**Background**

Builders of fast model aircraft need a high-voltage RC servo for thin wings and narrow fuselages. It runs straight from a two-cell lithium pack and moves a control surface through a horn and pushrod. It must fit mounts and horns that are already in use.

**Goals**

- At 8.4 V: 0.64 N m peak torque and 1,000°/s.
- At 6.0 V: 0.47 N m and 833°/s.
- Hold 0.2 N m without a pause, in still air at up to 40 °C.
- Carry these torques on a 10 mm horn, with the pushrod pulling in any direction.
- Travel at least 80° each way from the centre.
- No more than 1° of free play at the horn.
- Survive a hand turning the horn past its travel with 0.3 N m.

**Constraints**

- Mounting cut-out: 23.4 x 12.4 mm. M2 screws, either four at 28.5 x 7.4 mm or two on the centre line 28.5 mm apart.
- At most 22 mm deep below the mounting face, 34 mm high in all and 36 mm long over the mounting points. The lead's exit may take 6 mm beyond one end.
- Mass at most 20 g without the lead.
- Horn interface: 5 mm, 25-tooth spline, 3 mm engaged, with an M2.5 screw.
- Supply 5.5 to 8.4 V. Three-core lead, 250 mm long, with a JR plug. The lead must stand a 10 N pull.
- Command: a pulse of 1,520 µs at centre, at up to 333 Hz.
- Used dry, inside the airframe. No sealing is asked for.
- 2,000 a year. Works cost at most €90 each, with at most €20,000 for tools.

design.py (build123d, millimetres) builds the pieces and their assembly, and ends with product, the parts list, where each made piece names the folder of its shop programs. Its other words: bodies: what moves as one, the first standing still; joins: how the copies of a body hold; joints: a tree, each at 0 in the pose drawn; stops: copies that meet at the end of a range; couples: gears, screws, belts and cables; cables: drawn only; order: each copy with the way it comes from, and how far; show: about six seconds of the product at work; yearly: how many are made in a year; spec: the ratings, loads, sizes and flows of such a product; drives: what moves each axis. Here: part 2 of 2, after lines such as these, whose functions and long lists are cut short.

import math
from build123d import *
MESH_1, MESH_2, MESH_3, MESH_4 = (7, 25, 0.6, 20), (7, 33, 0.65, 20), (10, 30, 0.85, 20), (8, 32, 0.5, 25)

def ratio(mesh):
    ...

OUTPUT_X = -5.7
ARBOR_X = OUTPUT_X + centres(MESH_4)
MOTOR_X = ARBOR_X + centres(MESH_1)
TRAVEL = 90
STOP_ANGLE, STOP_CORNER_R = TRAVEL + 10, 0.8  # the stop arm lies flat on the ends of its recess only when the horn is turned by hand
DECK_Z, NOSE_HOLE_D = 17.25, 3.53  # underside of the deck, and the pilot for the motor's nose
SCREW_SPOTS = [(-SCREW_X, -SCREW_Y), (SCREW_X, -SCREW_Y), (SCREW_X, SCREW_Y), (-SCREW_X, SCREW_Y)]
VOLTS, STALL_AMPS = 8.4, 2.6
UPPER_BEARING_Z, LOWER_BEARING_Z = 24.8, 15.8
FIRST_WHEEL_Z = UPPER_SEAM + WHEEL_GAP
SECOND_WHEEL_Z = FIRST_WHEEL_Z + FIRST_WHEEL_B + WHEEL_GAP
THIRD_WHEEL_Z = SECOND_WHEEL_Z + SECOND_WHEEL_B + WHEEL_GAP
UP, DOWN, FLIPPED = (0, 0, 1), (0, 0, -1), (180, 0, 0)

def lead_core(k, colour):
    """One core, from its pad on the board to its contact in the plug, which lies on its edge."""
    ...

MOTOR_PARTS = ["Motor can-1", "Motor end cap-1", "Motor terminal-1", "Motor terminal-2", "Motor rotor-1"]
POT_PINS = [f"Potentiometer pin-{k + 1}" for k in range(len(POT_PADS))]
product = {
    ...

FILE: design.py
    "joins": [
        # Retaining compound keeps these six in place and fills their play; flat, splines and hexagon carry the torque
        ["Motor pinion-1", "Motor rotor-1", "glue"],
        ["First wheel-1", "First pinion-1", "glue"],
        ["Second wheel-1", "Second pinion-1", "glue"],
        ["Third wheel-1", "Third pinion-1", "glue"],
        ["Output wheel-1", "Output shaft-1", "glue"],
        ["Stop arm-1", "Output shaft-1", "glue"],
        ["Potentiometer shaft-1", "Output shaft-1", "press"],
        ["Deck bush-1", "Middle section-1", "press"],
        ["Cover bush-1", "Gear cover-1", "press"],
        *[["Control board-1", lead, "solder"] for lead in ("Motor terminal-1", "Motor terminal-2", *POT_PINS)],
        ["Insulating film-1", "Bottom cover-1", "glue"],
        ["Board pad-1", "Insulating film-1", "glue"],
    ],
    "joints": [
        {"name": "output", "type": "hinge", "on": "case", "moves": "output", "at": [OUTPUT_X, 0, UPPER_BEARING_Z], "axis": UP, "range": [-TRAVEL, TRAVEL]},
        {"name": "third gear", "type": "hinge", "on": "case", "moves": "third gear", "at": [ARBOR_X, 0, THIRD_WHEEL_Z], "axis": UP},
        # Second and first gear run on axles that turn themselves; their turn is counted from the case
        {"name": "second gear", "type": "hinge", "on": "case", "moves": "second gear", "at": [OUTPUT_X, 0, SECOND_WHEEL_Z], "axis": UP},
        {"name": "first gear", "type": "hinge", "on": "case", "moves": "first gear", "at": [ARBOR_X, 0, FIRST_WHEEL_Z], "axis": UP},
        {"name": "rotor", "type": "hinge", "on": "case", "moves": "rotor", "at": [MOTOR_X, 0, DECK_Z], "axis": UP},
    ],
    "stops": [{"joint": "output", "at": end, "between": ["Stop arm-1", "Gear cover-1"]} for end in (-STOP_ANGLE, STOP_ANGLE)],
    "couples": [
        {"follows": "third gear", "drive": "output", "ratio": -ratio(MESH_4), "between": ["Third pinion-1", "Output wheel-1"]},
        {"follows": "second gear", "drive": "third gear", "ratio": -ratio(MESH_3), "between": ["Second pinion-1", "Third wheel-1"]},
        {"follows": "first gear", "drive": "second gear", "ratio": -ratio(MESH_2), "between": ["First pinion-1", "Second wheel-1"]},
        {"follows": "rotor", "drive": "first gear", "ratio": -ratio(MESH_1), "between": ["Motor pinion-1", "First wheel-1"]},
    ],
    # The motor is wound for the ratings at 6 V, 0.47 N m and 833 degrees a second; on a higher supply the controller holds it to "peak" (2.35 A) and "speed"
    # "rated" is what it holds without a pause: 0.74 A, which warms the case by about 60 K. After two seconds above that, the controller folds the current back to it.
    "drives": [{"joint": "output", "by": ["Motor can-1", "Motor rotor-1"], "rated": 0.2, "peak": 0.64, "speed": 1000, "brake": False}],
    # Supply rail: 5.5 to 8.4 V, 2.6 A at most, from the receiver through the plug and the red and brown cores to J1; the servo has no fuse of its own.
    # Logic rail: 3.3 V, 10 mA, from regulator U2, for controller U1 and the potentiometer.
    # Motor: H-bridge Q1 to Q4, 5 A; its terminals are soldered into M1, and U1 reads its current across shunt R8. Command: orange core, J1, R1, U1's timer input.
    # Potentiometer: its three pins are soldered into RV1; the wiper goes through R2 to U1's 12-bit converter. No brake or stop button.
    "cables": [lead_core(-1, "brown"), lead_core(0, "red"), lead_core(1, "orange")],
    # The servo is built upside down in its gear cover, so each gear drops on an axle that stands already; axles and teeth are greased
    "order": [
        {"put": ["Gear cover-1"]},
        {"put": ["Cover bush-1"], "from": DOWN, "travel": 9},  # each bush is sized again with a ball once it is pressed in
        {"group": "output", "steps": [
            {"put": ["Output shaft-1"]},
            {"put": ["Upper inner ring-2", "Upper outer ring-2"], "from": DOWN, "travel": 17},
            {"put": ["Upper inner ring-1", "Upper outer ring-1"], "from": DOWN, "travel": 15},
            {"put": ["Stop arm-1"], "from": DOWN, "travel": 13},
            {"put": ["Output wheel-1"], "from": DOWN, "travel": 12}]},
        {"put": ["@output"], "from": DOWN, "travel": 16},
        {"group": "third gear", "steps": [{"put": ["Third pinion-1"]}, {"put": ["Third wheel-1"], "from": DOWN, "travel": 5}]},
        {"put": ["@third gear"], "from": DOWN, "travel": 13},
        {"group": "second gear", "steps": [{"put": ["Second wheel-1"]}, {"put": ["Second pinion-1"], "from": UP, "travel": 5}]},
        {"put": ["@second gear"], "from": DOWN, "travel": 9},
        {"group": "first gear", "steps": [{"put": ["First wheel-1"]}, {"put": ["First pinion-1"], "from": UP, "travel": 4}]},
        {"put": ["@first gear"], "from": DOWN, "travel": 8},
        {"put": ["Thrust ring-1"], "from": DOWN, "travel": 7},
        {"put": ["Lower outer ring-1", "Lower inner ring-1"], "from": DOWN, "travel": 7},
        {"group": "motor", "steps": [{"put": MOTOR_PARTS}, {"put": ["Motor pinion-1"], "from": UP, "travel": 5}]},
        {"group": "middle", "steps": [
            {"put": ["Middle section-1"]},
            {"put": ["Deck bush-1"], "from": UP, "travel": 4},
            {"put": ["@motor"], "from": DOWN, "travel": 15},
            {"put": ["Motor screw-1", "Motor screw-2"], "from": UP, "travel": 5}]},  # with thread lock
        {"put": ["@middle"], "from": DOWN, "travel": 8},
        {"put": ["Potentiometer flange-1", "Potentiometer body-1", "Potentiometer shaft-1", *POT_PINS], "from": DOWN, "travel": 15},
        {"put": ["Sensor screw-1", "Sensor screw-2"], "from": DOWN, "travel": 15},  # with thread lock; the centre is calibrated in the controller
        # Strain relief, board and plug are joined by the lead first and go in together
        {"put": ["Strain relief-1"], "from": DOWN, "travel": 10},
        {"put": ["Control board-1"], "from": DOWN, "travel": 8},  # its five joints are soldered from the open side
        {"put": ["Plug-1"], "from": UP, "travel": 10},
        {"group": "bottom", "steps": [
            {"put": ["Bottom cover-1"]},
            {"put": ["Insulating film-1"], "from": UP, "travel": 10},
            {"put": ["Board pad-1"], "from": UP, "travel": 10}]},
        {"put": ["@bottom"], "from": DOWN, "travel": 10},
        {"put": [f"Case screw-{k + 1}" for k in range(len(SCREW_SPOTS))], "from": DOWN, "travel": 24},  # with thread lock
    ],
    "show": [
        {"move": {"output": 60}, "seconds": 1},
        {"move": {"output": -60}, "seconds": 1.2},
        {"move": {"output": TRAVEL}, "seconds": 1.3},
        {"move": {"output": -TRAVEL}, "seconds": 1.5},
        {"move": {"output": 0}, "seconds": 1},
    ],
    "spec": {"grams": 19, "volts": VOLTS, "watts": round(VOLTS * STALL_AMPS), "loads": [{"joint": "output", "newton_metres": 0.64}]},
}
